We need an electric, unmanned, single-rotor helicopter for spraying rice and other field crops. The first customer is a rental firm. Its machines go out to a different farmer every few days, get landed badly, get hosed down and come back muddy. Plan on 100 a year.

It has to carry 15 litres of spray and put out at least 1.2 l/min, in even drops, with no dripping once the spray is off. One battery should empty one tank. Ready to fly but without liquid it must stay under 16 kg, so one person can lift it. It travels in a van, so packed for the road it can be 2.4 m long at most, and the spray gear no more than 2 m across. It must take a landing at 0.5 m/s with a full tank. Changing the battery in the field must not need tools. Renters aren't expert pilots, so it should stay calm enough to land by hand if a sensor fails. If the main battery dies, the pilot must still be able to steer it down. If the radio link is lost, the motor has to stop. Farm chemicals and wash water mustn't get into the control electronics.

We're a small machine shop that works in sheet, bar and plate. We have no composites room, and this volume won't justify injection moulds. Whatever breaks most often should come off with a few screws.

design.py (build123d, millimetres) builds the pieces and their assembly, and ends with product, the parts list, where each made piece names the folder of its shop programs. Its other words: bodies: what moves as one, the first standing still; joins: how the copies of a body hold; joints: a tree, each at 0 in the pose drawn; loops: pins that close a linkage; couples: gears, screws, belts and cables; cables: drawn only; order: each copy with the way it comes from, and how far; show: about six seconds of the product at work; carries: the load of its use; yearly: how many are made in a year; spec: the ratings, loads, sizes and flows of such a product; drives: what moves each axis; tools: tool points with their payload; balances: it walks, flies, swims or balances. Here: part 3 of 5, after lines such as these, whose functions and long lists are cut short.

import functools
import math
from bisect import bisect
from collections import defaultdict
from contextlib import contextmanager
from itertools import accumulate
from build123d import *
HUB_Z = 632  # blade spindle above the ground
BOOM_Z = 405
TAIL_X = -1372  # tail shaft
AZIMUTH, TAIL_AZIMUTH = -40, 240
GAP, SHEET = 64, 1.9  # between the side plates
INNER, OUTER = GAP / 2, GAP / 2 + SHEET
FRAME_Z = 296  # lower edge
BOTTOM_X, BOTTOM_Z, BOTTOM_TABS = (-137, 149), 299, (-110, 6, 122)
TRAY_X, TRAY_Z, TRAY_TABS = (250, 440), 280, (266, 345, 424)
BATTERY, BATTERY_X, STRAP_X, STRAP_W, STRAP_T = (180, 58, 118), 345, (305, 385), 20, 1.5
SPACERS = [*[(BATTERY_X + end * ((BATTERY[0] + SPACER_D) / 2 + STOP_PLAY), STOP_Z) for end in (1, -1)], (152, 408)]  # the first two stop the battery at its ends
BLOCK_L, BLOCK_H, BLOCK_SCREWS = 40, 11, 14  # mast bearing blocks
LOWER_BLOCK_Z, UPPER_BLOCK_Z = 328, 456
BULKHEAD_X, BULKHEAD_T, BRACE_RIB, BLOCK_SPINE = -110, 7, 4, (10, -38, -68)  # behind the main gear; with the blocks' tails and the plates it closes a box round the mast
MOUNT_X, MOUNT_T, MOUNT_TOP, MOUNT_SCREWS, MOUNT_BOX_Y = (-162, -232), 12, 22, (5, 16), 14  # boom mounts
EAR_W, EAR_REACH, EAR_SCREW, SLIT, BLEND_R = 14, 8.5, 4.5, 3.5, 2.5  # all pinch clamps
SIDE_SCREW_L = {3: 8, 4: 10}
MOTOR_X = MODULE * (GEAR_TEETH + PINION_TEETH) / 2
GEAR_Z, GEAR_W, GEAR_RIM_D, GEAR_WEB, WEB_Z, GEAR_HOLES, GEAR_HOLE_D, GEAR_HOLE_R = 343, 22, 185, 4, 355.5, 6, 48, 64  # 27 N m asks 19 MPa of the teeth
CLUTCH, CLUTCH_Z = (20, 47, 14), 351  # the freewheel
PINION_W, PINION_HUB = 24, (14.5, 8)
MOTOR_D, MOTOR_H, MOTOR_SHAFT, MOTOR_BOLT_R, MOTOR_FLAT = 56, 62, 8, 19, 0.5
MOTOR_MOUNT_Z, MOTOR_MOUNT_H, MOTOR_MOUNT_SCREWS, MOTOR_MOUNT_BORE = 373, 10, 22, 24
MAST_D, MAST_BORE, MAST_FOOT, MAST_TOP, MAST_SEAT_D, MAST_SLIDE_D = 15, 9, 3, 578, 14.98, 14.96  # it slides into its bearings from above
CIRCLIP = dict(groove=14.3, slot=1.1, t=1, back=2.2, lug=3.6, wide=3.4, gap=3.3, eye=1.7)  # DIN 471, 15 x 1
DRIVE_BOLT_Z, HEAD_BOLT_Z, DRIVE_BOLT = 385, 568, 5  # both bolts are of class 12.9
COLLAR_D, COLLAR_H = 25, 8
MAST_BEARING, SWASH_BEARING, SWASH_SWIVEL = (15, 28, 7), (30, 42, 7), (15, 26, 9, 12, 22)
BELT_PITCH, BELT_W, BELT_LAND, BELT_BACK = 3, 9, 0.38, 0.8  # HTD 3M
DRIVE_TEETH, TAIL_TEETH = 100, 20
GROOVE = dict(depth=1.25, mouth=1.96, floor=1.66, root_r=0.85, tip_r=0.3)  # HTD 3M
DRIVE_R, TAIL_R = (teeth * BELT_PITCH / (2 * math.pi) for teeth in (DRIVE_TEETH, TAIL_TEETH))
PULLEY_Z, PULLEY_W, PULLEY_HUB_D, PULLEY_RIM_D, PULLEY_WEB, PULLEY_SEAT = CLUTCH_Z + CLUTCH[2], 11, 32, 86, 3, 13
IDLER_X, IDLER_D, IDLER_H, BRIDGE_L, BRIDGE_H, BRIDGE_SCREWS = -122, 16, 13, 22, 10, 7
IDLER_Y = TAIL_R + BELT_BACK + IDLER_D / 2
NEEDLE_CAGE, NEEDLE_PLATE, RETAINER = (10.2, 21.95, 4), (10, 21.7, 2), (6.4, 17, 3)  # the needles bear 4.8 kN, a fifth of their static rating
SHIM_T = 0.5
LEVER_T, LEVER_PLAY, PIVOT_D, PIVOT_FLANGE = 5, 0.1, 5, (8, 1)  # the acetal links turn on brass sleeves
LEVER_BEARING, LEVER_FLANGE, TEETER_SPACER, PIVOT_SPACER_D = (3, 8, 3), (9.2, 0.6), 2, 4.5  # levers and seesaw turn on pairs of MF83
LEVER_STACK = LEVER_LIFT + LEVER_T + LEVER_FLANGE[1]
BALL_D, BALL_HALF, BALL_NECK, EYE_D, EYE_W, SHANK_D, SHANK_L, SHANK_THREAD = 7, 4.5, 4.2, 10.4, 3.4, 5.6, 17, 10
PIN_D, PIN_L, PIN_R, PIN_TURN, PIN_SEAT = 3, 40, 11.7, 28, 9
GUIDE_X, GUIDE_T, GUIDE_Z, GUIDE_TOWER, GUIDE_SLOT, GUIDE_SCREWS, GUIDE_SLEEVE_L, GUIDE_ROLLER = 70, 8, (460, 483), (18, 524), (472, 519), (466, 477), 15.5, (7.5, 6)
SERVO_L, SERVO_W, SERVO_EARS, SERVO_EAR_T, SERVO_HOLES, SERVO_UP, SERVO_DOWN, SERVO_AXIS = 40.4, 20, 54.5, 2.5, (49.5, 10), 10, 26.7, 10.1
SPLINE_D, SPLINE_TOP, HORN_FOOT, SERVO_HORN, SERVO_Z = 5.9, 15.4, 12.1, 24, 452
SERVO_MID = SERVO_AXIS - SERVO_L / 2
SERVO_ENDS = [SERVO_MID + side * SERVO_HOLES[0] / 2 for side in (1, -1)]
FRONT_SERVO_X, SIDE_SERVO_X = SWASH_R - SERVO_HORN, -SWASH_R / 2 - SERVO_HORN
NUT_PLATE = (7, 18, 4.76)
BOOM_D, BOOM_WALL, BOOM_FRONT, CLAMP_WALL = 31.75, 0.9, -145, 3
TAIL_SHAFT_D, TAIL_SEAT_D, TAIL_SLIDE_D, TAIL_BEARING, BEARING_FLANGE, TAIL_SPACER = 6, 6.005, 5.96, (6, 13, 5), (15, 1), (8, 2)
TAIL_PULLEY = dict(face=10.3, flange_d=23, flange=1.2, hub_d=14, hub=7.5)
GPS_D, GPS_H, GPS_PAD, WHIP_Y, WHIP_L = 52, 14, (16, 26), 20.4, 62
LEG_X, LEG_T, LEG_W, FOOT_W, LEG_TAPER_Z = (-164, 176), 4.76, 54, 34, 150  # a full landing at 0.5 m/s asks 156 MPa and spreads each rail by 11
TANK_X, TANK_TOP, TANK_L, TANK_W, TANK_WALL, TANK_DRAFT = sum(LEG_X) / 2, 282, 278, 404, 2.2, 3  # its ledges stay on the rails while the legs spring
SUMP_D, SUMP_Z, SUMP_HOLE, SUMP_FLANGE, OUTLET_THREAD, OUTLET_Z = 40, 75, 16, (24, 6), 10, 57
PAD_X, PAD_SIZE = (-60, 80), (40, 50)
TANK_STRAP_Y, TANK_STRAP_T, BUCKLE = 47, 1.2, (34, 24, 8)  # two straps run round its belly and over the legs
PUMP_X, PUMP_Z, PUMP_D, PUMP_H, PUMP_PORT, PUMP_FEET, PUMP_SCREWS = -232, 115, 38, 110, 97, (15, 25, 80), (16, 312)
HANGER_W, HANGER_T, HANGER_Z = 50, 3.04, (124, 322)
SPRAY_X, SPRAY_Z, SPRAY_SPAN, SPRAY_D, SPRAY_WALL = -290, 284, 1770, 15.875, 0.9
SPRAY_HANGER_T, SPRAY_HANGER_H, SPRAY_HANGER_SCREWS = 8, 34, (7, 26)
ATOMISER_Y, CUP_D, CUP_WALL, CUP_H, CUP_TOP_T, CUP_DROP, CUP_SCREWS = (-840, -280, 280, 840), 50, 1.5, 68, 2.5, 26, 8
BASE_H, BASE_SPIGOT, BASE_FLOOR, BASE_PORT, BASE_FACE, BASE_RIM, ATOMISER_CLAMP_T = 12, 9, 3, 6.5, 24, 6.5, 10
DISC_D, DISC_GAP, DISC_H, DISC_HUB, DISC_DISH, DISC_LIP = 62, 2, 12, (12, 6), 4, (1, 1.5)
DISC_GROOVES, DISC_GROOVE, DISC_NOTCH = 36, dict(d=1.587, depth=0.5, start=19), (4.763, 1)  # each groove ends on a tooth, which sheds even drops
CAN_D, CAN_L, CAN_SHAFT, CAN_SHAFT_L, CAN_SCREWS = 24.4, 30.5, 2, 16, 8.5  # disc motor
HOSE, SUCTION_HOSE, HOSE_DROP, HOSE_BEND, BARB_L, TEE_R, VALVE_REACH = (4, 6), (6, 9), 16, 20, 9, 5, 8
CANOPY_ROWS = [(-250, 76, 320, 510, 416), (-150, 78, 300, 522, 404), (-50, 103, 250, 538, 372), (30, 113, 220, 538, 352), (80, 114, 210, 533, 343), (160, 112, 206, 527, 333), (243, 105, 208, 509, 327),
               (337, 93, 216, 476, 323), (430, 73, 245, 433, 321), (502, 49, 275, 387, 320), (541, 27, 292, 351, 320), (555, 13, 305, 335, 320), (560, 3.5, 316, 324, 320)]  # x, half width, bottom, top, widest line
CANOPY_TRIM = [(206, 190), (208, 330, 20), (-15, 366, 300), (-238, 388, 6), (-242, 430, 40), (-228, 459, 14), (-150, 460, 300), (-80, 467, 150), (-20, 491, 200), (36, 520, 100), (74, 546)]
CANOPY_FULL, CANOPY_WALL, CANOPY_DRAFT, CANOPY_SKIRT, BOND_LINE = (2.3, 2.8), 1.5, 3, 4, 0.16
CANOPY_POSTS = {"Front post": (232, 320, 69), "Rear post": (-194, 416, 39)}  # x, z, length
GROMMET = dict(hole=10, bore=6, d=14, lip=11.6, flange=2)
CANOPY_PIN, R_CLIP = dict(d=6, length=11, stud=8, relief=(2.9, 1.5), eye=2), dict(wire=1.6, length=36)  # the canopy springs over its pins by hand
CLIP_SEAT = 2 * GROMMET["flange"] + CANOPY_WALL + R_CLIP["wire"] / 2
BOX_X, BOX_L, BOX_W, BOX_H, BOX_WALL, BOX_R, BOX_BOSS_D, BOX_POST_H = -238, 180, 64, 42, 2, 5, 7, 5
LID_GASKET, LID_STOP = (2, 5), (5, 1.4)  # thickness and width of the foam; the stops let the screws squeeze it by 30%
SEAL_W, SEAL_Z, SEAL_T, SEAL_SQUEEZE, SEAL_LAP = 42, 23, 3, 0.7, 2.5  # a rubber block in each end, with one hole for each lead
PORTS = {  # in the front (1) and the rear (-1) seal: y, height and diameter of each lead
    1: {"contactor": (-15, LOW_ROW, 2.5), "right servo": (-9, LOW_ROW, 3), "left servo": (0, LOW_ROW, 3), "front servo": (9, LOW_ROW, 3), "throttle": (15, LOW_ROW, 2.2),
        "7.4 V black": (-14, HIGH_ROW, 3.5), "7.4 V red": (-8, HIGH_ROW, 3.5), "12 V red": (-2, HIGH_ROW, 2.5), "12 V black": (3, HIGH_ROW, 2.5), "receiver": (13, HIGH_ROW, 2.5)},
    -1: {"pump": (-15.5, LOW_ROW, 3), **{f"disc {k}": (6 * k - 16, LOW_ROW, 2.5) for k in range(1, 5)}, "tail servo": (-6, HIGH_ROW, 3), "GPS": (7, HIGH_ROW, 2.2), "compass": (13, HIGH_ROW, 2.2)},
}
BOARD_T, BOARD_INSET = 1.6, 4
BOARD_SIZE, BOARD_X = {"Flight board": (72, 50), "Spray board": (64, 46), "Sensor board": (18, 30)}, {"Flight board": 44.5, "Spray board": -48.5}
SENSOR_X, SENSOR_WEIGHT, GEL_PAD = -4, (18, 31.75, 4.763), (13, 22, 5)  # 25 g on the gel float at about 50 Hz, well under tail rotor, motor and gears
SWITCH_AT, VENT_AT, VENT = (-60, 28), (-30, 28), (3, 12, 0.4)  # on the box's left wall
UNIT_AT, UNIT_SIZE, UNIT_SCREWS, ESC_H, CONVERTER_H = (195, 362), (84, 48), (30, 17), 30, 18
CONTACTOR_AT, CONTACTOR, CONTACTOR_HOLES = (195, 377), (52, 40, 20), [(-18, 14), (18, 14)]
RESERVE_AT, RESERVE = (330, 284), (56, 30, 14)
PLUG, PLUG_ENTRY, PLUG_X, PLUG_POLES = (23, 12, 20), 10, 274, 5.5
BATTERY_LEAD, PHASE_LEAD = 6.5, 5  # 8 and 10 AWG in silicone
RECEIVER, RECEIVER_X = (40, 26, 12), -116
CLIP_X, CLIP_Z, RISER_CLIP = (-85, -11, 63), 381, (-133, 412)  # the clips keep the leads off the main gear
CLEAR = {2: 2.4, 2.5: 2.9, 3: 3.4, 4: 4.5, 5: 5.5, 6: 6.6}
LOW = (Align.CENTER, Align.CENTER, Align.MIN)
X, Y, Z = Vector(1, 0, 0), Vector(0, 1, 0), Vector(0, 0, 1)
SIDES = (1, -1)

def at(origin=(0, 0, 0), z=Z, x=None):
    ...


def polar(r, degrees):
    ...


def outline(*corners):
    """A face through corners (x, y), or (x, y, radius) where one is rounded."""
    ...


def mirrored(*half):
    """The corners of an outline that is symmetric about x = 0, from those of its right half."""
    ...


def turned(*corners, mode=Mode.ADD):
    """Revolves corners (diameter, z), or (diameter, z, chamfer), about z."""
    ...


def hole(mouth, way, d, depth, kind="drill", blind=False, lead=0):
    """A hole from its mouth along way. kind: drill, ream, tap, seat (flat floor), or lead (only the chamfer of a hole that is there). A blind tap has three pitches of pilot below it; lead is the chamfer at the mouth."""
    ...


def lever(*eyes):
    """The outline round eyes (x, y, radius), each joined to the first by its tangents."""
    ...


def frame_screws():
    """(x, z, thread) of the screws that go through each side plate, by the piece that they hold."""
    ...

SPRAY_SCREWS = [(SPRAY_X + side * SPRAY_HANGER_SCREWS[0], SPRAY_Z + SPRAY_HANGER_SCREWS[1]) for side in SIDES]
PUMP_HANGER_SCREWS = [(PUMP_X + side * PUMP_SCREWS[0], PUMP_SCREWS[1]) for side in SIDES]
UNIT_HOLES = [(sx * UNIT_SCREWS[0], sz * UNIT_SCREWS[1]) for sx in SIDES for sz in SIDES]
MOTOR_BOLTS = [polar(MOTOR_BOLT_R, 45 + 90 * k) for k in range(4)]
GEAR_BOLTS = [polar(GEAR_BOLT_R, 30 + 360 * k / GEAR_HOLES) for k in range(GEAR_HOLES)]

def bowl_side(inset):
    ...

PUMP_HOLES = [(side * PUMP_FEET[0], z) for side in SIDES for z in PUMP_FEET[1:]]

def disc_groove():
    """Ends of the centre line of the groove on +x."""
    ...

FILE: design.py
def make_atomiser_disc():
    (hub_d, hub_h), (lip_w, lip_t), (start, end), r = DISC_HUB, DISC_LIP, disc_groove(), DISC_GROOVE["d"] / 2
    with BuildPart() as groove:
        with BuildSketch(Plane((start + end) / 2, x_dir=end - start, z_dir=Y)):
            SlotCenterToCenter((end - start).length, 2 * r)
            split(bisect_by=Plane.XZ)
        revolve(axis=Axis(start, end - start))
    with BuildPart() as disc:
        turned((CAN_SHAFT, 0), (hub_d, 0, 0.4), (hub_d, hub_h), (DISC_D, DISC_H - lip_t), (DISC_D, DISC_H), (DISC_D - 2 * lip_w, DISC_H), (hub_d, DISC_H - DISC_DISH), (CAN_SHAFT, DISC_H - DISC_DISH))
        with PolarLocations(0, DISC_GROOVES):
            add(groove.part, mode=Mode.SUBTRACT)
        with PolarLocations(DISC_D / 2 + DISC_NOTCH[1], DISC_GROOVES, start_angle=180 / DISC_GROOVES):
            Cylinder(DISC_NOTCH[0] / 2, DISC_H, align=LOW, mode=Mode.SUBTRACT)
        hole((hub_d / 2, 0, hub_h / 2), -X, 3, hub_d / 2, "tap")
    return disc.part


# ================================================================ canopy
def canopy_rows(count=36):
    """Rows at even steps, on curves that pass through the given ones and never overshoot them."""
    rows = CANOPY_ROWS
    steps = [math.hypot(b[0] - a[0], 2 * max(abs(v - u) for u, v in zip(a[1:4], b[1:4]))) for a, b in zip(rows, rows[1:])]
    rates = [[(v - u) / h for u, v in zip(a, b)] for a, b, h in zip(rows, rows[1:], steps)]
    slopes = [rates[0], *([2 * p * q / (p + q) if p * q > 0 else 0 for p, q in zip(a, b)] for a, b in zip(rates, rates[1:])), rates[-1]]
    marks, out = [0, *accumulate(steps)], []
    for i in range(count):
        s = i * marks[-1] / (count - 1)
        k = min(bisect(marks, s) - 1, len(steps) - 1)
        t, h = (s - marks[k]) / steps[k], steps[k]
        out.append([(1 + 2 * t) * (1 - t) ** 2 * a + t * (1 - t) ** 2 * h * p + t * t * (3 - 2 * t) * b + t * t * (t - 1) * h * q for a, b, p, q in zip(rows[k], rows[k + 1], slopes[k], slopes[k + 1])])
    return out


def canopy_section(x, half, bottom, top, widest, count=9):
    """Points of the left half's outline, from the keel over the widest line to the crown; it starts a skirt's width beyond the middle."""
    points = []
    for high, power in zip((bottom - widest, top - widest), CANOPY_FULL):
        lean = math.copysign(math.tan(math.radians(CANOPY_DRAFT)) * half, high)
        turns = [k * math.pi / 400 for k in range(201)]
        fine = [Vector(x, (half + CANOPY_SKIRT) * (r := math.sin(t) ** (2 / power)) - CANOPY_SKIRT, widest + (high - lean * r) * abs(math.cos(t)) ** (2 / power)) for t in turns]
        run = [0, *accumulate((b - a).length for a, b in zip(fine, fine[1:]))]
        spots = [(min(bisect(run, s := run[-1] * k / count) - 1, len(run) - 2), s) for k in range(count + 1)]
        points.append([fine[i] + (fine[i + 1] - fine[i]) * ((s - run[i]) / (run[i + 1] - run[i])) for i, s in spots])
    return points[0] + points[1][-2::-1]


@functools.cache
def canopy_body(inset):
    """The left half's outside as one solid, or with inset the room in it."""
    grid, wires = [canopy_section(*row) for row in canopy_rows()], []
    for i, row in enumerate(grid):
        before, after = grid[max(i - 1, 0)], grid[min(i + 1, len(grid) - 1)]
        normals = [(row[min(k + 1, len(row) - 1)] - row[max(k - 1, 0)]).cross(after[k] - before[k]).normalized() for k in range(len(row))]
        points = [p - n * inset for p, n in zip(row, normals)]
        points = [Vector(p.X, -CANOPY_SKIRT if k in (0, len(row) - 1) else p.Y, p.Z) for k, p in enumerate(points)]
        if i == len(grid) - 1 or i == 0:
            points = [Vector(row[0].X - inset, p.Y, p.Z) for p in points]
        wires.append(Wire([Edge.make_spline(points, parameters=list(range(len(points)))), Edge.make_line(points[-1], points[0])]))
    return Solid.make_loft(wires)


def canopy_trim():
    """What stays of the formed shell, seen from the side."""
    far = CANOPY_ROWS[-1][0] + 20
    return outline(*CANOPY_TRIM, (far, CANOPY_TRIM[-1][1]), (far, CANOPY_TRIM[0][1]))


@functools.cache
def make_left_canopy():
    with BuildPart() as shell:
        add(canopy_body(0))
        with BuildSketch(Plane.XZ.offset(-BOND_LINE / 2)):
            add(canopy_trim())
            with Locations(*[(x, z) for x, z, _ in CANOPY_POSTS.values()]):
                Circle(GROMMET["hole"] / 2, mode=Mode.SUBTRACT)
        extrude(amount=-TANK_W, mode=Mode.INTERSECT)
        add(canopy_body(CANOPY_WALL), mode=Mode.SUBTRACT)
    return shell.part


def make_right_canopy():
    with BuildPart() as shell:
        add(make_left_canopy())
        mirror(about=Plane.XZ, mode=Mode.REPLACE)
    return shell.part


def make_canopy_pin():
    """z = 0 is the shoulder that seats on the post."""
    p, (neck_d, neck_l) = CANOPY_PIN, CANOPY_PIN["relief"]
    with BuildPart() as pin:
        turned((0, -p["stud"]), (4, -p["stud"], 0.4), (4, -neck_l), (neck_d, -neck_l), (neck_d, 0), (p["d"], 0), (p["d"], p["length"], 1.5), (0, p["length"]))
        hole((p["d"] / 2, 0, CLIP_SEAT), -X, p["eye"], p["d"])
    return pin.part


# ================================================================ electrics
BOARD_HOLES = {board: [(sx * (BOARD_SIZE[board][0] / 2 - BOARD_INSET), sy * (BOARD_SIZE[board][1] / 2 - BOARD_INSET)) for sx in SIDES for sy in SIDES] for board in BOARD_X}
LID_HOLES = [(sx * (BOX_L / 2 - BOX_R), sy * (BOX_W / 2 - BOX_R)) for sx in (1, 0, -1) for sy in SIDES]
BOX_SCREWS = [(x - BOX_X, side * MOUNT_BOX_Y) for x in MOUNT_X for side in SIDES]
PILOT_D = 2.3  # for 2.9 thread-forming screws
SEAL_SLOT = SEAL_T - SEAL_SQUEEZE
SEAL_X, SEAL_WALL = BOX_L / 2 - BOX_WALL - SEAL_SLOT / 2, SEAL_SLOT + 2 * BOX_WALL


def make_controller_box():
    posts, ends = [(x0 + x, y) for board, x0 in BOARD_X.items() for x, y in BOARD_HOLES[board]], [(end * SEAL_X, 0) for end in SIDES]
    with BuildPart() as box:
        with BuildSketch():
            RectangleRounded(BOX_L, BOX_W, BOX_R)
        extrude(amount=BOX_H)
        with BuildSketch(Plane.XY.offset(BOX_WALL)):
            RectangleRounded(BOX_L - 2 * BOX_WALL, BOX_W - 2 * BOX_WALL, BOX_R - BOX_WALL)
            with Locations(*LID_HOLES):
                Circle(BOX_BOSS_D / 2 + 0.5, mode=Mode.SUBTRACT)
            with Locations(*ends):
                Rectangle(SEAL_WALL, BOX_W, mode=Mode.SUBTRACT)
        extrude(amount=BOX_H, mode=Mode.SUBTRACT)
        with Locations(*posts):
            Cylinder(BOX_BOSS_D / 2, BOX_WALL + BOX_POST_H, align=LOW)
        with Locations(*[(x, y, BOX_H) for x, y in LID_HOLES]):
            Cylinder(LID_STOP[0] / 2, LID_STOP[1], align=LOW)
        for spots, z, depth in ((posts, BOX_WALL + BOX_POST_H, BOX_POST_H + 0.5), (LID_HOLES, BOX_H + LID_STOP[1], 9)):
            with Locations(*[(x, y, z) for x, y in spots]):
                Hole(PILOT_D / 2, depth)
        with Locations(*BOX_SCREWS):
            Cylinder(CLEAR[3] / 2, BOX_WALL, align=LOW, mode=Mode.SUBTRACT)
        for z, length, width in ((SEAL_Z, SEAL_SLOT, SEAL_W), (SEAL_Z + SEAL_LAP, SEAL_WALL, SEAL_W - 2 * SEAL_LAP)):  # a seal slides into each end from above
            with Locations(*[(x, y, z) for x, y in ends]):
                Box(length, width, BOX_H, align=LOW, mode=Mode.SUBTRACT)
        for (x, z), d in ((SWITCH_AT, 6.3), (VENT_AT, VENT[0])):
            hole((x, BOX_W / 2, z), -Y, d, BOX_WALL)
    return box.part


def make_controller_lid():
    with BuildPart() as lid:
        with BuildSketch():
            RectangleRounded(BOX_L, BOX_W, BOX_R)
            with Locations(*LID_HOLES):
                Circle(1.65, mode=Mode.SUBTRACT)
        extrude(amount=BOX_WALL)
    return lid.part


def make_lid_gasket():
    t, width = LID_GASKET
    with BuildPart() as gasket:
        with BuildSketch():
            RectangleRounded(BOX_L, BOX_W, BOX_R)
            RectangleRounded(BOX_L - 2 * SEAL_WALL - 2, BOX_W - 2 * width, BOX_R, mode=Mode.SUBTRACT)
            with Locations(*LID_HOLES):
                Circle(BOX_R - 0.3)
                Circle(LID_STOP[0] / 2, mode=Mode.SUBTRACT)
        extrude(amount=t)
    return gasket.part


def lead_seal(end):
    """x runs across the box, y up; the leads are threaded before their plugs are crimped on."""
    with BuildPart() as seal:
        with BuildSketch():
            add(outline(*mirrored(((SEAL_W + SEAL_SQUEEZE) / 2, SEAL_Z - SEAL_SQUEEZE / 2), ((SEAL_W + SEAL_SQUEEZE) / 2, BOX_H))))
            for y, z, d in PORTS[end].values():
                with Locations((y, z)):
                    Circle(d / 2, mode=Mode.SUBTRACT)
        extrude(amount=SEAL_T)
    return seal.part


def make_front_seal():
    return lead_seal(1)


def make_rear_seal():
    return lead_seal(-1)


def bare_board(name):
    with BuildPart() as board:
        with BuildSketch():
            Rectangle(*BOARD_SIZE[name])
            for spot in BOARD_HOLES.get(name, ()):
                with Locations(spot):
                    Circle(1.6, mode=Mode.SUBTRACT)
        extrude(amount=BOARD_T)
    return board.part


def make_flight_board():
    return bare_board("Flight board")


def make_spray_board():
    return bare_board("Spray board")


def make_sensor_board():
    return bare_board("Sensor board")


def make_sensor_weight():
    with BuildPart() as weight:
        Box(*SENSOR_WEIGHT, align=LOW)
    return weight.part


# ================================================================ bought pieces
HEADS = {"Cap": {2.5: (4.5, 2.5, 2), 3: (5.5, 3, 2.5), 4: (7, 4, 3), 5: (8.5, 5, 4), 6: (10, 6, 5)}, "Button": {3: (5.7, 1.65, 2), 4: (7.6, 2.2, 2.5)}}  # diameter, height, key
NUTS = {3: (5.5, 2.4, 4), 4: (7, 3.2, 5), 5: (8, 4.7, 6.2), 6: (10, 5.2, 7)}  # across flats, hexagon's height, height
WASHERS = {3: (3.2, 7, 0.5), 6: (6.4, 12, 1.6), 8: (8.4, 16, 1.6)}


def key_socket(z, key, depth):
    with BuildSketch(Plane.XY.offset(z)) as hexagon:
        RegularPolygon(key / 2, 6, major_radius=False)
    extrude(hexagon.sketch, -depth, mode=Mode.SUBTRACT)


def make_screw(head, d, length):
    across, high, key = HEADS[head][d]
    crown = [(across, high, d / 10)] if head == "Cap" else [(across, 0.15 * high), (0.9 * across, 0.45 * high), (0.72 * across, 0.78 * high), (0.48 * across, high)]
    with BuildPart() as screw:
        turned((0, -length), (d, -length, d / 9), (d, 0), (across, 0), *crown, (0, high))
        key_socket(high, key, 0.55 * high)
    return screw.part


def make_shoulder_screw(d, length, thread, tail, neck, head):
    across, high, key = head
    with BuildPart() as screw:
        turned((0, -length - tail), (thread, -length - tail, thread / 9), (thread, -length - neck[1]), (neck[0], -length - neck[1]), (neck[0], -length), (d, -length, 0.2), (d, 0), (across, 0), (across, high, 0.5), (0, high))
        key_socket(high, key, 0.55 * high)
    return screw.part


def make_circlip():
    c, r = CIRCLIP, CIRCLIP["groove"] / 2
    lugs = [side * (c["gap"] + c["wide"]) / 2 for side in SIDES]
    with BuildPart() as ring:
        with BuildSketch():
            with Locations((0, 0.2 * c["back"])):
                Circle(r + 0.8 * c["back"])
            with Locations(*[(x, -r) for x in lugs]):
                Rectangle(c["wide"], 2 * c["lug"])
            Circle(r + c["lug"], mode=Mode.INTERSECT)
            Circle(r, mode=Mode.SUBTRACT)
            with Locations((0, -r)):
                Rectangle(c["gap"], 2 * r, mode=Mode.SUBTRACT)
            with Locations(*[(x, -math.sqrt((r + c["lug"] / 2) ** 2 - x ** 2)) for x in lugs]):
                Circle(c["eye"] / 2, mode=Mode.SUBTRACT)
        extrude(amount=c["t"])
    return ring.part


def make_r_clip(d, wire, length):
    """The pin, d thick, stands on the z axis, the straight leg lies along x."""
    grip, loop, bend, y = (d + wire) / 2 + 0.05, 2.4 * wire, 2 * wire, 3.2 * wire
    x = math.sqrt((grip + bend) ** 2 - y ** 2)
    back = -x - math.sqrt((bend + loop) ** 2 - (y - loop) ** 2)
    tip, f, g = length + back - loop - wire / 2, loop / (loop + bend), grip / (grip + bend)
    with BuildPart() as clip:
        with BuildLine():
            last = Line((tip, 0), (back, 0))
            for end in ((back - f * (x + back), loop + f * (y - loop)), (-g * x, g * y), (g * x, g * y), (x + 0.77 * bend, y - 0.64 * bend)):
                last = TangentArc(last @ 1, end, tangent=last % 1)
        with BuildSketch(Plane.YZ.offset(tip)):
            Circle(wire / 2)
        sweep()
    return clip.part


def make_set_screw(d, length):
    with BuildPart() as screw:
        turned((0, -length), (d, -length, d / 8), (d, 0), (0, 0))
        key_socket(0, d / 2, 0.4 * length)
    return screw.part


def make_tapping_screw(length):
    with BuildPart() as screw:
        turned((0, -length), (0.6, -length), (2.9, 2.3 - length), (2.9, 0), (5.5, 0), (5.5, 1.4), (3.6, 2.4), (0, 2.4))
        for turn in (0, 90):
            with Locations(Location((0, 0, 2.4), (0, 0, turn))):
                Box(2.8, 0.7, 2, mode=Mode.SUBTRACT)
    return screw.part


def make_nut(d):
    flats, hexagon, high = NUTS[d]
    with BuildPart() as nut:
        turned((d, 0), (0.95 * flats, 0), (0.95 * flats, high, d / 8), (d, high))
        with BuildSketch():
            RegularPolygon(flats / 2, 6, major_radius=False)
            Circle(d / 2, mode=Mode.SUBTRACT)
        extrude(amount=hexagon)
    return nut.part


def make_ring(bore, d, t):
    with BuildPart() as ring:
        turned((bore, 0), (d, 0), (d, t), (bore, t))
    return ring.part


def make_rod(length):
    with BuildPart() as rod:
        turned((0, -length), (3, -length, 0.3), (3, 0), (0, 0))
    return rod.part


def make_guide_pin():
    with BuildPart() as pin:
        turned((0, 0), (PIN_D, 0, 0.3), (PIN_D, PIN_L, 0.3), (0, PIN_L))
    return pin.part


def make_inner_ring(bore, d, w):
    return make_ring(bore, bore + 0.32 * (d - bore), w)


def make_outer_ring(bore, d, w, flange=None):
    """With its balls and seals."""
    inside, lip = bore + 0.32 * (d - bore) + 0.06, bore + 0.76 * (d - bore)
    rim = [(flange[0], 0), (flange[0], flange[1]), (d, flange[1])] if flange else [(d, 0, 0.2)]
    with BuildPart() as ring:
        turned((inside, 0.3), (lip, 0.3), (lip, 0), *rim, (d, w, 0.2), (lip, w), (lip, w - 0.3), (inside, w - 0.3))
    return ring.part


def make_thrust_cage(bore, d, w):
    """The housing washer, with the balls in their cage."""
    with BuildPart() as ring:
        turned((bore + 0.3, 0), (d - 0.05, 0), (d - 0.05, 0.3 * w), (d - 1, 0.3 * w), (d - 1, 0.7 * w), (bore + 0.3, 0.7 * w))
    return ring.part


def make_needle_plate():
    bore, d, t = NEEDLE_PLATE
    with BuildPart() as ring:
        turned((bore, NEEDLE_CAGE[2]), (d, NEEDLE_CAGE[2]), (d, NEEDLE_CAGE[2] + t), (bore, NEEDLE_CAGE[2] + t))
    return ring.part


def make_thrust_washer(bore, d, w):
    with BuildPart() as ring:
        turned((bore, 0.7 * w), (d - 0.3, 0.7 * w), (d - 0.3, w), (bore, w))
    return ring.part


def make_link_ball():
    with BuildPart() as ball:
        Sphere(BALL_D / 2)
        Cylinder(BALL_NECK / 2, 2 * BALL_HALF)
        Cylinder(1.52, 2 * BALL_HALF, mode=Mode.SUBTRACT)
    return ball.part


def make_link_socket():
    """The eye's axis is z, the shank points along x."""
    with BuildPart() as socket:
        Cylinder(EYE_D / 2, EYE_W)
        with Locations(at((EYE_D / 2 - 0.8, 0, 0), X)):
            Cone(EYE_W / 2 - 0.1, SHANK_D / 2, 2, align=LOW)
            with Locations((0, 0, 2)):
                Cylinder(SHANK_D / 2, SHANK_L - EYE_D / 2 - 1.2, align=LOW)
        with Locations(at((SHANK_L, 0, 0), -X)):
            Cylinder(1.5, SHANK_THREAD, align=LOW, mode=Mode.SUBTRACT)
        Sphere(BALL_D / 2 + 0.03, mode=Mode.SUBTRACT)
    return socket.part


def make_swivel_race(d, w, ball):
    with BuildPart() as race:
        Cylinder(d / 2, w)
        Sphere(ball / 2 + 0.03, mode=Mode.SUBTRACT)
    return race.part


def make_swash_ball():
    bore, _, _, w, d = SWASH_SWIVEL
    with BuildPart() as ball:
        Sphere(d / 2)
        Box(2 * d, 2 * d, w, mode=Mode.INTERSECT)
        Cylinder(bore / 2 + 0.01, w, mode=Mode.SUBTRACT)
    return ball.part


def make_motor_stator():
    """z = 0 is the mounting face."""
    with BuildPart() as stator:
        turned((MOTOR_SHAFT + 0.1, -2), (MOTOR_MOUNT_BORE - 0.1, -2, 0.4), (MOTOR_MOUNT_BORE - 0.1, 0), (MOTOR_D, 0, 2), (MOTOR_D, 10), (20, 10), (20, 15), (45, 15, 2), (45, MOTOR_H - 9, 2), (MOTOR_SHAFT + 0.1, MOTOR_H - 9))
        with Locations(*MOTOR_BOLTS):
            Cylinder(2, 8, align=LOW, mode=Mode.SUBTRACT)
    return stator.part

MOTOR_Z, PINION_Z = MOTOR_MOUNT_Z + MOTOR_MOUNT_H, GEAR_Z + (GEAR_W - PINION_W) / 2


def make_motor_rotor():
    tip = PINION_Z - MOTOR_Z
    with BuildPart() as rotor:
        turned((0, tip), (MOTOR_SHAFT, tip, 0.5), (MOTOR_SHAFT, MOTOR_H - 8.9), (14, MOTOR_H - 8.9), (14, MOTOR_H - 5), (46, MOTOR_H - 5), (46, 11), (MOTOR_D, 11), (MOTOR_D, MOTOR_H, 3), (0, MOTOR_H))
        with Locations((0, 0, MOTOR_H)):
            with PolarLocations(16, 6):
                Cylinder(5, 11, mode=Mode.SUBTRACT)
        with Locations((MOTOR_SHAFT - MOTOR_FLAT, 0, tip + PINION_W + PINION_HUB[1] / 2)):
            Box(MOTOR_SHAFT, MOTOR_SHAFT, 6, mode=Mode.SUBTRACT)
    return rotor.part


def make_servo_case():
    """The ears' underside lies on z = 0, the output on the z axis."""
    with BuildPart() as case:
        with BuildSketch(Plane.XY.offset(-SERVO_DOWN)):
            with Locations((SERVO_MID, 0)):
                RectangleRounded(SERVO_L, SERVO_W, 1)
        extrude(amount=SERVO_UP + SERVO_DOWN)
        with BuildSketch():
            with Locations((SERVO_MID, 0)):
                RectangleRounded(SERVO_EARS, SERVO_W, 1.6)
                with GridLocations(*SERVO_HOLES, 2, 2):
                    Circle(1.9, mode=Mode.SUBTRACT)
        extrude(amount=SERVO_EAR_T)
        with Locations((0, 0, SERVO_UP)):
            Cylinder(6.5, 1.6, align=LOW)
            Cylinder(SPLINE_D / 2 + 0.05, 6, mode=Mode.SUBTRACT)
    return case.part


def make_servo_output():
    with BuildPart() as output:
        turned((0, SERVO_UP - 2.9), (SPLINE_D, SERVO_UP - 2.9), (SPLINE_D, SPLINE_TOP), (3, SPLINE_TOP), (3, SPLINE_TOP - 6), (0, SPLINE_TOP - 6))
    return output.part


def make_servo_horn():
    with BuildPart() as horn:
        extrude(Pos(0, 0, HORN_FOOT) * lever((0, 0, 5.5), (SERVO_HORN, 0, 3.5)), LEVER_T)
        Cylinder(SPLINE_D / 2, SPLINE_TOP, align=LOW, mode=Mode.SUBTRACT)
        for x, d in ((0, 3.2), (SERVO_HORN, 3)):
            hole((x, 0, HORN_FOOT), Z, d, LEVER_T)
    return horn.part


def make_idler_wheel():
    with BuildPart() as wheel:
        turned((7.06, 0.6), (IDLER_D + 3, 0.6), (IDLER_D + 3, 1.5), (IDLER_D, 1.5), (IDLER_D, IDLER_H - 1.5), (IDLER_D + 3, IDLER_H - 1.5), (IDLER_D + 3, IDLER_H - 0.6), (7.06, IDLER_H - 0.6))
    return wheel.part


def make_tail_pulley():
    """z = 0 is the middle of the belt; the hub points along z."""
    p, d = TAIL_PULLEY, 2 * (TAIL_R - BELT_LAND)
    face, rim = p["face"] / 2, p["face"] / 2 + p["flange"]
    with BuildPart() as pulley:
        turned((TAIL_SHAFT_D, -rim), (p["flange_d"], -rim), (p["flange_d"], -face), (d, -face), (d, face), (p["flange_d"], face), (p["flange_d"], rim), (p["hub_d"], rim), (p["hub_d"], rim + p["hub"]), (TAIL_SHAFT_D, rim + p["hub"]))
        with PolarLocations(d / 2 - GROOVE["depth"] + GROOVE["mouth"] / 2, TAIL_TEETH):
            Cylinder(GROOVE["mouth"] / 2, p["face"], mode=Mode.SUBTRACT)
        hole((p["hub_d"] / 2, 0, rim + p["hub"] / 2), -X, 3, p["hub_d"] / 2)
    return pulley.part


def make_tail_belt():
    """Round the mast's pulley, between the idlers, and with a quarter twist down the boom; z = 0 is its middle. Teeth left off."""
    idler, wrap_r = Vector(IDLER_X, IDLER_Y), IDLER_D / 2 + BELT_BACK
    leave = math.degrees(math.atan2(IDLER_Y, IDLER_X) - math.acos((DRIVE_R + wrap_r) / idler.length))
    flip = lambda p: Vector(p.X, -p.Y)
    edges, ends = [], []
    for h in (BELT_BACK, -BELT_LAND):
        a = Vector(polar(DRIVE_R + h, leave))
        bend = [idler - Vector(polar(wrap_r - h, turn)) for turn in (leave, (leave + 90) / 2, 90)]
        edges += [Edge.make_three_point_arc(a, (DRIVE_R + h, 0), flip(a)), Edge.make_line(a, bend[0]), Edge.make_line(flip(a), flip(bend[0])), Edge.make_three_point_arc(*bend), Edge.make_three_point_arc(*map(flip, bend))]
        ends.append(bend[2])
    edges += [Edge.make_line(*ends), Edge.make_line(*map(flip, ends))]

    def section(t, side):
        out, wide = (side * Y).rotate(Axis.X, -90 * t), Z.rotate(Axis.X, -90 * t)
        centre = Vector(IDLER_X + t * (TAIL_X - IDLER_X), side * TAIL_R * (1 - t), -side * TAIL_R * t)
        return Wire.make_polygon([centre + out * h + wide * (w * BELT_W / 2) for h, w in ((BELT_BACK, 1), (BELT_BACK, -1), (-BELT_LAND, -1), (-BELT_LAND, 1))])

    with BuildPart() as belt:
        extrude(Face(Wire(edges)), BELT_W / 2, both=True)
        add([Solid.make_loft([section(k / 6, side) for k in range(7)]) for side in SIDES])
        with BuildSketch(Plane.XZ):
            with Locations((TAIL_X, 0)):
                Circle(TAIL_R + BELT_BACK)
                Circle(TAIL_R - BELT_LAND, mode=Mode.SUBTRACT)
                Rectangle(4 * TAIL_R, 4 * TAIL_R, align=(Align.MIN, Align.CENTER), mode=Mode.SUBTRACT)
        extrude(amount=BELT_W / 2, both=True)
    return belt.part


def make_finned_unit(height):
    with BuildPart() as unit:
        with BuildSketch():
            RectangleRounded(*UNIT_SIZE, 3)
        extrude(amount=height)
        with Locations((0, 0, height)):
            with GridLocations(1, 6, 1, 7):
                Box(UNIT_SIZE[0] - 16, 3.5, 10, mode=Mode.SUBTRACT)
        with Locations(*UNIT_HOLES):
            Cylinder(1.5, 8, align=LOW, mode=Mode.SUBTRACT)
    return unit.part


def make_contactor():
    with BuildPart() as unit:
        with BuildSketch():
            RectangleRounded(*CONTACTOR[:2], 3)
        extrude(amount=CONTACTOR[2])
        with Locations(*CONTACTOR_HOLES):
            Cylinder(1.5, 8, align=LOW, mode=Mode.SUBTRACT)
    return unit.part


def make_pack(length, width, height, r):
    with BuildPart() as pack:
        Box(length, width, height, align=LOW)
        fillet(pack.edges().filter_by(Axis.X), r)
    return pack.part


def plug_key(grip=0):
    """The plug's nose, cut off at two corners so that it enters one way only."""
    x, y = PLUG[0] / 2 - 1.5, PLUG[1] / 2 - 1.5 + grip
    return outline((x, -y), (x, y), (2 - x, y), (-x, y - 2), (-x, 2 - y), (2 - x, -y))


def make_battery():
    with BuildPart() as battery:
        add(make_pack(*BATTERY, 3))
        extrude(Pos(PLUG_X - BATTERY_X, 0, BATTERY[2]) * plug_key(), -PLUG_ENTRY, mode=Mode.SUBTRACT)
    return battery.part


def make_power_plug():
    with BuildPart() as plug:
        Box(*PLUG, align=LOW)
        extrude(plug_key(0.02), -PLUG_ENTRY)
        for side in SIDES:  # the leads run down to its contacts
            hole((side * PLUG_POLES, 0, PLUG[2]), -Z, BATTERY_LEAD + 0.1, PLUG[2] + PLUG_ENTRY)
    return plug.part


def make_battery_strap():
    high = BATTERY[2] + SHEET
    with BuildPart() as strap:
        with BuildSketch(Plane.YZ):
            with Locations((0, high / 2)):
                RectangleRounded(BATTERY[1] + 2 * STRAP_T, high + 2 * STRAP_T, 2)
                Rectangle(BATTERY[1], high, mode=Mode.SUBTRACT)
        extrude(amount=STRAP_W / 2, both=True)
    return strap.part


def make_tank_strap():
    with BuildSketch() as held:
        add(bowl_side(0))
        with Locations(*[(x - TANK_X, FRAME_Z - LEG_T / 2) for x in LEG_X]):
            Rectangle(LEG_W, LEG_T)
        make_hull()
    with BuildPart() as strap:
        with BuildSketch(Plane.XZ):
            add(held.sketch)
            offset(amount=TANK_STRAP_T)
            add(held.sketch, mode=Mode.SUBTRACT)
        extrude(amount=STRAP_W / 2, both=True)
        with Locations((TANK_L / 3, 0, FRAME_Z + TANK_STRAP_T - BUCKLE[2])):
            Box(*BUCKLE, align=LOW)
    return strap.part


def make_gps_antenna():
    with BuildPart() as antenna:
        turned((0, -7), (4, -7), (4, 0), (GPS_D - 14, 0), (GPS_D, 4), (GPS_D, GPS_H - 5), (GPS_D - 12, GPS_H - 1), (0, GPS_H))
    return antenna.part


def make_whip_antenna():
    with BuildPart() as whip:
        turned((0, -5), (3, -5), (3, 0), (6, 0), (6, 10), (4, 14), (3.5, WHIP_L, 0.8), (0, WHIP_L))
    return whip.part


def make_arming_switch():
    """The panel's outer face lies on z = 0."""
    with BuildPart() as switch:
        turned((0, -BOX_WALL), (6, -BOX_WALL), (6, 5), (2.7, 5), (3.2, 14, 0.8), (0, 14))
        with Locations((0, 0, -BOX_WALL - 6)):
            Box(13, 12, 12)
    return switch.part


def make_switch_nut():
    with BuildPart() as nut:
        with BuildSketch():
            RegularPolygon(4, 6, major_radius=False)
            Circle(3, mode=Mode.SUBTRACT)
        extrude(amount=2)
    return nut.part


def make_cable_tie(d, bundle):
    """Round a tube and the leads that lie beside it on +x."""
    with BuildPart() as tie:
        with BuildSketch():
            add(lever((0, 0, d / 2 + 0.8), (d / 2 + bundle[0], 0, bundle[1] + 0.8)))
            add(lever((0, 0, d / 2), (d / 2 + bundle[0], 0, bundle[1])), mode=Mode.SUBTRACT)
        extrude(amount=1.8, both=True)
    return tie.part


def make_cable_clip():
    """It stands on z = 0, and the leads run along x."""
    with BuildPart() as clip:
        with BuildSketch(Plane.YZ):
            add([outline(*mirrored((8, 0), (8, 1.2))), outline(*mirrored((6.6, 0), (6.6, 9.6, 3.5)))])
            add(outline(*mirrored((5.6, 1.2), (5.6, 8.6, 2.5))), mode=Mode.SUBTRACT)
        extrude(amount=5, both=True)
    return clip.part


def make_end_plug(d, wall):
    bore = d - 2 * wall
    ribs = [corner for z in (-10, -7, -4) for corner in ((bore - 0.6, z), (bore + 0.4, z + 1.5), (bore + 0.4, z + 2), (bore - 0.6, z + 2))]
    with BuildPart() as plug:
        turned((0, -10), *ribs, (bore - 0.6, 0), (d, 0), (d, 2.5, 1.2), (0, 2.5))
    return plug.part


def make_grommet(g, t):
    """For a wall t thick."""
    with BuildPart() as grommet:
        turned((g["bore"], 0), (g["lip"], 0, 0.6), (g["lip"], g["flange"]), (g["hole"], g["flange"]), (g["hole"], g["flange"] + t), (g["d"], g["flange"] + t), (g["d"], 2 * g["flange"] + t, 0.6), (g["bore"], 2 * g["flange"] + t))
    return grommet.part


def barb(root, way, bore, reach):
    """A barbed hose tail at root, and its passage, which runs on for reach into the body."""
    spot, shank, crest, pitch = at(root, way), bore / 2 + 0.05, bore / 2 + 0.35, BARB_L / 3
    tail = outline((0, 0), (shank, 0), (shank, pitch), (crest, pitch), (shank, 2 * pitch), (crest, 2 * pitch), (bore / 2 - 0.2, BARB_L), (0, BARB_L))
    add(spot * Solid.revolve(Plane.XZ * tail, 360, Axis.Z))
    add(spot * Pos(0, 0, -reach) * Solid.make_cylinder(bore / 2 - 0.65, BARB_L + reach), mode=Mode.SUBTRACT)


def make_pump():
    head = PUMP_H - 42
    with BuildPart() as pump:
        turned((0, 0), (PUMP_D - 2, 0, 3), (PUMP_D - 2, head), (0, head))
        with BuildSketch(Plane.XY.offset(head)):
            RectangleRounded(PUMP_D, PUMP_D, 6)
        extrude(amount=PUMP_H - head)
        with Locations((0, INNER - HANGER_T, sum(PUMP_FEET[1:]) / 2)):
            Box(2 * PUMP_FEET[0] + 8, INNER - HANGER_T - 14, PUMP_FEET[2] - PUMP_FEET[1] + 8, align=(Align.CENTER, Align.MAX, Align.CENTER))
        for x, z in PUMP_HOLES:
            hole((x, INNER - HANGER_T, z), -Y, 3, 8)
        for side, (bore, _) in zip(SIDES, (SUCTION_HOSE, HOSE)):
            barb((side * PUMP_D / 2, 0, PUMP_PORT), side * X, bore, PUMP_D / 2)
    return pump.part


def elbow(thread, stud, d, reach, bore):
    """The stud points along -z, the hose tail along x."""
    with BuildPart() as fitting:
        turned((0, -stud), (thread, -stud), (thread, 0), (d, 0), (d, reach + d / 2, 1.5), (0, reach + d / 2))
        with Locations(at((0, 0, reach), X)):
            Cylinder(bore / 2 + 1.5, d / 2, align=LOW)
        barb((d / 2, 0, reach), X, bore, d / 2)
        hole((0, 0, -stud), Z, bore - 1.5, stud + reach + 1)
    return fitting.part


OUTLET_D = 15


def make_outlet_elbow():
    return elbow(OUTLET_THREAD, 7, OUTLET_D, SUMP_Z - SUMP_FLANGE[1] - OUTLET_Z, SUCTION_HOSE[0])


def make_anti_drip_valve():
    return elbow(5, 5, 2 * TEE_R, VALVE_REACH, HOSE[0])


def make_hose_tee():
    with BuildPart() as tee:
        Box(HOSE[1] + 1, 2 * TEE_R, HOSE[1] + 1)
        with Locations((0, 0, -TEE_R)):
            Cylinder(HOSE[1] / 2, TEE_R, align=LOW)
        for way in (Y, -Y, -Z):
            barb(way * TEE_R, way, HOSE[0], TEE_R)
    return tee.part


def make_disc_motor():
    with BuildPart() as can:
        turned((CAN_SHAFT + 0.06, -1.5), (6.5, -1.5), (6.5, 0), (CAN_D, 0, 0.8), (CAN_D, CAN_L, 0.8), (0, CAN_L), (0, 8), (CAN_SHAFT + 0.06, 8))
        with Locations(*[(side * CAN_SCREWS, 0) for side in SIDES]):
            Cylinder(1.25, 4, align=LOW, mode=Mode.SUBTRACT)
    return can.part


def make_disc_motor_shaft():
    with BuildPart() as shaft:
        turned((0, -CAN_SHAFT_L), (CAN_SHAFT, -CAN_SHAFT_L, 0.2), (CAN_SHAFT, 7.9), (0, 7.9))
    return shaft.part


def make_hose(size, *route):
    with BuildPart() as hose:
        with BuildLine() as path:
            FilletPolyline(*route, radius=HOSE_BEND * size[1] / HOSE[1]) if len(route) > 2 else Line(*route)
        with BuildSketch(Plane(route[0], z_dir=Vector(route[1]) - Vector(route[0]))):
            Circle(size[1] / 2)
            Circle(size[0] / 2, mode=Mode.SUBTRACT)
        sweep(path=path.wire())
    return hose.part


HOSE_Z, BASE_Z = SPRAY_Z - HOSE_DROP, SPRAY_Z - CUP_DROP - CUP_H - BASE_H
FEED_Y = [y - BASE_FACE - VALVE_REACH for y in ATOMISER_Y[2:]]  # over the inner and the outer valve
FEED_END = BASE_Z + BASE_PORT + TEE_R
PORT_Z = PUMP_Z + PUMP_PORT
HOSES = {  # the spray boom's hoses are drawn about its middle
    "Suction hose": (SUCTION_HOSE, (TANK_X - OUTLET_D / 2, 0, OUTLET_Z), (TANK_X - 40, 0, OUTLET_Z), (LEG_X[0] + 8, 0, OUTLET_Z + 55), (LEG_X[0] - 6, 0, PORT_Z), (PUMP_X + PUMP_D / 2, 0, PORT_Z)),
    "Pressure hose": (HOSE, (PUMP_X - PUMP_D / 2, 0, PORT_Z), (SPRAY_X, 0, PORT_Z), (SPRAY_X, 0, HOSE_Z - TEE_R)),
    "Middle hose": (HOSE, (0, TEE_R, HOSE_Z), (0, FEED_Y[0] - TEE_R, HOSE_Z)),
    "Inner hose": (HOSE, (0, FEED_Y[0], HOSE_Z - TEE_R), (0, FEED_Y[0], FEED_END)),
    "Outer hose": (HOSE, (0, FEED_Y[0] + TEE_R, HOSE_Z), (0, FEED_Y[1], HOSE_Z), (0, FEED_Y[1], FEED_END)),
}

# ================================================================ assembly, in its order
PLACES, BODIES, SPOTS = defaultdict(list), defaultdict(list, frame=[]), {}
JOINS, JOINTS, LOOPS, DRIVES, ORDER = [], [], [], [], []
BENCH = [ORDER]  # the steps of what is being built aside


def point(frame, p=(0, 0, 0)):
    return (frame * Pos(p)).position


def way(frame, v=Z):
    return point(frame, v) - point(frame)


def rounded(v):
    return [round(c, 4) for c in Vector(v)]


def place(piece, spot, body="frame"):
    PLACES[piece].append(spot)
    name = f"{piece}-{len(PLACES[piece])}"
    BODIES[body].append(name)
    SPOTS[name] = spot
    return name


def step(names, *moves, **words):
    """moves lead from the piece's place outward."""
    if len(moves) == 1:
        words.update({"from": rounded(moves[0].normalized()), "travel": round(moves[0].length, 1)})
    elif moves:
        words["path"] = [rounded(move) for move in moves]
    BENCH[-1].append({"put": list(names), **words})


def put(piece, spot, *moves, body="frame", **words):
    name = place(piece, spot, body)
    step([name], *moves, **words)
    return name


def put_unit(spot, parts, *moves):
    """The parts (piece, body) of one bought unit."""
    names = [place(piece, spot, body) for piece, body in parts]
    step(names, *moves)
    return names


@contextmanager
def aside(name, *moves):
    BENCH.append([])
    yield
    ORDER.append({"group": name, "steps": BENCH.pop()})
    step(["@" + name], *moves)


def screws(head, d, length, spots, body="frame"):
    """One step for each screw's direction. A screw that goes into metal and has no lock nut takes medium threadlocker."""
    names = defaultdict(list)
    for spot in spots:
        names[tuple(rounded(way(spot)))].append(place(f"{head} screw M{d}x{length}", spot, body))
    for direction, same in names.items():
        step(same, Vector(direction) * (length + 2))
    return [name for same in names.values() for name in same]


def nuts(d, spots, body="frame"):
    for spot in spots:
        put(f"Lock nut M{d}", spot, way(spot) * (2 * d + 2), body=body)


def join(a, b, how):
    JOINS.append([a, b, how])


def joint(name, kind, on, centre, axis, **words):
    JOINTS.append({"name": name, "type": kind, "on": on, "moves": name, "at": rounded(centre), "axis": rounded(axis), **words})


def bearing(size, spot, shaft_body, seat_body, *moves):
    """Gives the copies of the inner and the outer ring."""
    return put_unit(spot, [(f"Bearing {size} inner ring", shaft_body), (f"Bearing {size} outer ring", seat_body)], *moves)


def pivot(name, on, seat):
    """An acetal link's hinge: a brass sleeve, screwed against the seat."""
    put("Pivot sleeve", seat, way(seat) * 10, body=on)
    screws("Button", 3, 12, [seat * Pos(0, 0, LEVER_T + 2 * LEVER_PLAY + PIVOT_FLANGE[1])], on)
    joint(name, "hinge", on, point(seat, (0, 0, LEVER_T / 2)), way(seat))


def lever_bearings(holder, name, on, seat, stack=LEVER_STACK, spacer="Shim 3x6x0.2"):
    """A flanged bearing in each face of a lever, and a spacer between their inner rings."""
    join(bearing("MF83", seat * Pos(0, 0, SHIM_T), on, name, way(seat) * -8)[1], holder, "glue")
    put(spacer, seat * Pos(0, 0, SHIM_T + LEVER_BEARING[2]), way(seat) * (stack + 2), body=on)
    join(bearing("MF83", seat * at((0, 0, stack), -Z), on, name, way(seat) * 8)[1], holder, "glue")


@contextmanager
def lever_on(name, on, seat, *moves, stack=LEVER_STACK, length=12):
    """A lever is built aside, set on a shim, and its bearings' inner rings are screwed to the seat."""
    put("Shim 3x6x0.5", seat, way(seat) * 10, body=on)
    with aside(name, *moves):
        yield
    screws("Button", 3, length, [seat * Pos(0, 0, stack)], on)
    joint(name, "hinge", on, point(seat, (0, 0, (SHIM_T + stack) / 2)), way(seat))


def ball_on(seat):
    """Where the ball stands that is screwed on this seat."""
    return seat * Pos(0, 0, BALL_HALF)


def ball_screw(ball, body, length=14, head="Cap"):
    screws(head, 3, length, [ball * Pos(0, 0, BALL_HALF)], body)


def link(name, first, second, *moves):
    """A threaded rod with a ball link on each end; first and second are (ball's place, its body). The nylon sockets grip the thread, and so keep the length."""
    a, b = point(first[0]), point(second[0])
    along = (b - a).normalized()
    length = 5 * round(((b - a).length - 2 * SHANK_L + 16) / 5)
    with aside(name, *moves):
        put(f"Link rod M3x{length}", at((a + b) / 2 + along * (length / 2), along), body=name)
        for (ball, body), inward in ((first, along), (second, -along)):
            square = way(ball) - inward * way(ball).dot(inward)
            step([place("Ball link socket", at(point(ball), square, inward), name), place("Ball link ball", ball, body)], -inward * 12)
    joint(name, "ball", first[1], a, along)
    LOOPS.append({"type": "ball", "between": [name, second[1]], "at": rounded(b), "axis": rounded(along)})


def swivel(holder, spot, body, ball, ball_body, how="press"):
    """A small spherical bearing in a lever's eye; it closes a loop."""
    race = place("Swivel race", spot, body)
    step([race, place("Swivel ball", ball, ball_body)], way(spot) * 12)
    join(race, holder, how)
    LOOPS.append({"type": "ball", "between": [body, ball_body], "at": rounded(point(ball)), "axis": rounded(way(ball))})


def pinch(ring, name, tube_name, bore, thickness, turn):
    screws("Cap", 3, EAR_W, [ring * Rot(0, 0, turn) * at((EAR_W / 2, bore / 2 + CLAMP_WALL + EAR_SCREW, thickness / 2), X)])
    join(name, tube_name, "clamp")


def outside(side, x, z):
    return at((x, side * OUTER, z), side * Y, X)


def inside(side, x, z):
    return at((x, side * INNER, z), -side * Y, X)


def side_screws(side, *which):
    for d in (3, 4):
        screws("Button", d, SIDE_SCREW_L[d], [outside(side, x, z) for name in which for x, z, thread in frame_screws()[name] if thread == d])


def servo(name, kind, spot, horn_way, swing, rating, plates=True):
    """Gives the place of the horn."""
    case, output = put_unit(spot, [(f"{kind} servo case", "frame"), (f"{kind} servo output", name)], way(spot) * 40)
    for end in SERVO_ENDS:
        if plates:
            put("Nut plate", spot * Pos(end, 0, -SHEET - NUT_PLATE[2]), way(spot) * -40)
        screws("Cap", 3, 10, [spot * Pos(end, side * SERVO_HOLES[1] / 2, SERVO_EAR_T) for side in SIDES])
    horn = at(point(spot), way(spot), horn_way)
    put("Servo horn", horn, way(spot) * 10, body=name)
    screws("Button", 3, 6, [horn * Pos(0, 0, HORN_FOOT + LEVER_T)], name)
    joint(name, "hinge", "frame", point(spot, (0, 0, SERVO_UP)), way(spot), range=[-swing, swing])
    DRIVES.append({"joint": name, "by": [case, output], **rating})
    return horn


CYCLIC, CYCLIC_SWING = dict(rated=1.1, peak=3.2, speed=460), 35
ROTOR = Rot(0, 0, AZIMUTH)
HEAD = Pos(0, 0, HUB_Z) * ROTOR
HORNS = {}


def build_side(side):
    """A side plate with all that it carries alone."""
    plate = put("Side plate", at((0, OUTER if side > 0 else -INNER, 0), -Y, X))
    for spot in [outside(side, x, CLIP_Z) for x in CLIP_X] + [outside(side, *RISER_CLIP) * Rot(0, 0, 90)] * (side > 0):
        join(put("Cable clip", spot, way(spot) * 12), plate, "glue")
    for post, (x, z, _) in CANOPY_POSTS.items():
        put(post, outside(side, x, z), side * Y * 20)
        screws("Button", 4, 10, [inside(side, x, z)])
    put("Speed controller" if side > 0 else "Converter", outside(side, *UNIT_AT), side * Y * 20)
    screws("Button", 3, 8, [inside(side, UNIT_AT[0] + x, UNIT_AT[1] + z) for x, z in UNIT_HOLES])
    if side < 0:
        put("Contactor", at((CONTACTOR_AT[0], -INNER, CONTACTOR_AT[1]), Y, -X), Y * 25)
        screws("Button", 3, 8, [outside(side, CONTACTOR_AT[0] + x, CONTACTOR_AT[1] + z) for x, z in CONTACTOR_HOLES])
        join(put("Reserve battery", outside(side, *RESERVE_AT), -Y * 20), plate, "glue")  # hook-and-loop tape, which a hand peels
    name = "left servo" if side > 0 else "right servo"
    HORNS[name] = servo(name, "Cyclic", at((SIDE_SERVO_X, side * OUTER, SERVO_Z), side * Y, Z), X, CYCLIC_SWING, CYCLIC)
    put("Spray hanger", at((SPRAY_X, INNER if side > 0 else SPRAY_HANGER_T - INNER, SPRAY_Z), -Y, X), -side * Y * 20)
    screws("Button", 4, 10, [outside(side, x, z) for x, z in SPRAY_SCREWS])


def build_frame():
    build_side(1)
    put("Pump hanger", at((PUMP_X, INNER, 0), -Y, X), -Y * 20)
    screws("Button", 4, 12, [outside(1, x, z) for x, z in PUMP_HANGER_SCREWS])
    nuts(4, [inside(1, x, z) * Pos(0, 0, HANGER_T) for x, z in PUMP_HANGER_SCREWS])
    inner_rings = []
    for name, spot in (("lower block", at((0, 0, LOWER_BLOCK_Z + BLOCK_H), -Z, X)), ("upper block", Pos(0, 0, UPPER_BLOCK_Z))):
        with aside(name, -Y * 80):
            block = put("Bearing block", spot)
            inner, outer = bearing("6902", spot * Pos(0, 0, BLOCK_H - MAST_BEARING[2]), "rotor", "frame", way(spot) * 12)
            join(outer, block, "glue")
            inner_rings.append(inner)
    put("Bulkhead", at((BULKHEAD_X, 0, 0), X, Y), -Y * 80)
    side_screws(1, "blocks", "bulkhead")

    with aside("gear stack", Z * (BLOCK_H - MAST_BEARING[2] + 0.5), -Y * 200):
        sleeve = put("Clutch sleeve", Pos(0, 0, CLUTCH_Z) * ROTOR, body="rotor")
        with aside("main gear", Z * 60):
            hub = put("Gear hub", Pos(0, 0, CLUTCH_Z), body="rotor")
            inner, outer = put_unit(Pos(0, 0, CLUTCH_Z), [("Clutch inner ring", "rotor"), ("Clutch outer ring", "rotor")], Z * 20)
            put("Main gear", Pos(0, 0, GEAR_Z), Z * 25, body="rotor")
            screws("Cap", 3, 10, [Pos(x, y, WEB_Z + GEAR_WEB) for x, y in GEAR_BOLTS], "rotor")
        put("Drive pulley", Pos(0, 0, PULLEY_Z) * ROTOR, Z * 30, body="rotor")
    join(outer, hub, "press")  # pressed in with retaining compound
    join(inner, sleeve, "press")  # pressed on with retaining compound, which together hold 200 N m
    HORNS["front servo"] = servo("front servo", "Cyclic", at((FRONT_SERVO_X, INNER, SERVO_Z), -Y, Z), X, CYCLIC_SWING, CYCLIC)
    with aside("idlers", -Y * 80):
        put("Idler bridge", Pos(IDLER_X, 0, BOOM_Z - IDLER_H / 2 - BRIDGE_H))
        for side, name in zip(SIDES, ("left idler", "right idler")):
            spot = Pos(IDLER_X, side * IDLER_Y, BOOM_Z - IDLER_H / 2)
            put_unit(spot, [("Idler sleeve", "frame"), ("Idler wheel", name)], Z * 20)
            screws("Button", 4, 20, [spot * Pos(0, 0, IDLER_H)])
            joint(name, "hinge", "frame", point(spot, (0, 0, IDLER_H / 2)), Z)
    for x in MOUNT_X:
        put("Boom mount", at((x - MOUNT_T / 2, 0, BOOM_Z), X, Y), -Y * 80)
    side_screws(1, "bridge", "mounts")
    put("Tail belt", Pos(0, 0, BOOM_Z), in_place="threaded")
    mast = put("Mast", Pos(0, 0, LOWER_BLOCK_Z) * ROTOR, Z * 170, body="rotor")
    for inner in inner_rings:
        join(inner, mast, "glue")  # a sliding fit with a light retaining compound
    join(put("Mast circlip", Pos(0, 0, LOWER_BLOCK_Z - CIRCLIP["t"]), -Z * 10, body="rotor"), mast, "snap")  # it takes the lift
    screws("Cap", DRIVE_BOLT, 30, [ROTOR * at((0, -PULLEY_SEAT, DRIVE_BOLT_Z), -Y)], "rotor")
    collar = Pos(0, 0, UPPER_BLOCK_Z + BLOCK_H)
    put("Mast collar", collar, Z * 120, body="rotor")
    screws("Set", 4, 5, [collar * at(v * (MAST_D / 2 + 5) + Z * (COLLAR_H + 1) / 2, v) for v in (X, -Y)], "rotor")
    joint("rotor", "hinge", "frame", (0, 0, BOOM_Z), -Z)

    with aside("motor", Z * 140):
        turning = Pos(MOTOR_X, 0, 0)
        stator, rotor = place("Motor stator", Pos(MOTOR_X, 0, MOTOR_Z)), place("Motor rotor", turning * Pos(0, 0, MOTOR_Z), "motor")
        step([stator, rotor])
        put("Pinion", turning * Pos(0, 0, PINION_Z), -Z * 30, body="motor")
        screws("Set", 4, 4, [turning * at((MOTOR_SHAFT / 2 - MOTOR_FLAT + 4, 0, PINION_Z + PINION_W + PINION_HUB[1] / 2), X)], "motor")
        put("Motor mount", Pos(MOTOR_X, 0, MOTOR_MOUNT_Z), -Z * 40)
        screws("Cap", 4, 16, [at((MOTOR_X + x, y, MOTOR_MOUNT_Z), -Z) for x, y in MOTOR_BOLTS])
    joint("motor", "hinge", "frame", (MOTOR_X, 0, MOTOR_Z + MOTOR_H / 2), -Z)
    DRIVES.append({"joint": "rotor", "by": [stator, rotor], "rated": 26.7, "peak": 44, "speed": 7200})  # 90 and 150 A at 0.029 N m/A, through 10.2 : 1
    put("Swash guide", at((GUIDE_X, 0, 0), X, Y), -Y * 80)
    for x in LEG_X:
        put("Leg block", Pos(x, 0, FRAME_Z), -Y * 80)
    with aside("bottom", -Y * 80):
        bottom = put("Bottom plate", Pos(0, 0, BOTTOM_Z))
        join(put("Receiver", Pos(RECEIVER_X, 0, BOTTOM_Z + SHEET), Z * 20), bottom, "glue")  # foam tape
        for x in PAD_X:
            join(put("Tank pad", Pos(x, 0, TANK_TOP - 1), -Z * 20), bottom, "glue")
    put("Battery tray", Pos(0, 0, TRAY_Z), -Y * 80)
    for x, z in SPACERS:
        put("Frame spacer", inside(1, x, z), -Y * 80)
    side_screws(1, "motor", "guide", "legs", "spacers")
    with aside("right side", -Y * 120):
        build_side(-1)
    side_screws(-1, *frame_screws())


def along_boom(x, thickness):
    return at((x - thickness / 2, 0, BOOM_Z), X, Y)
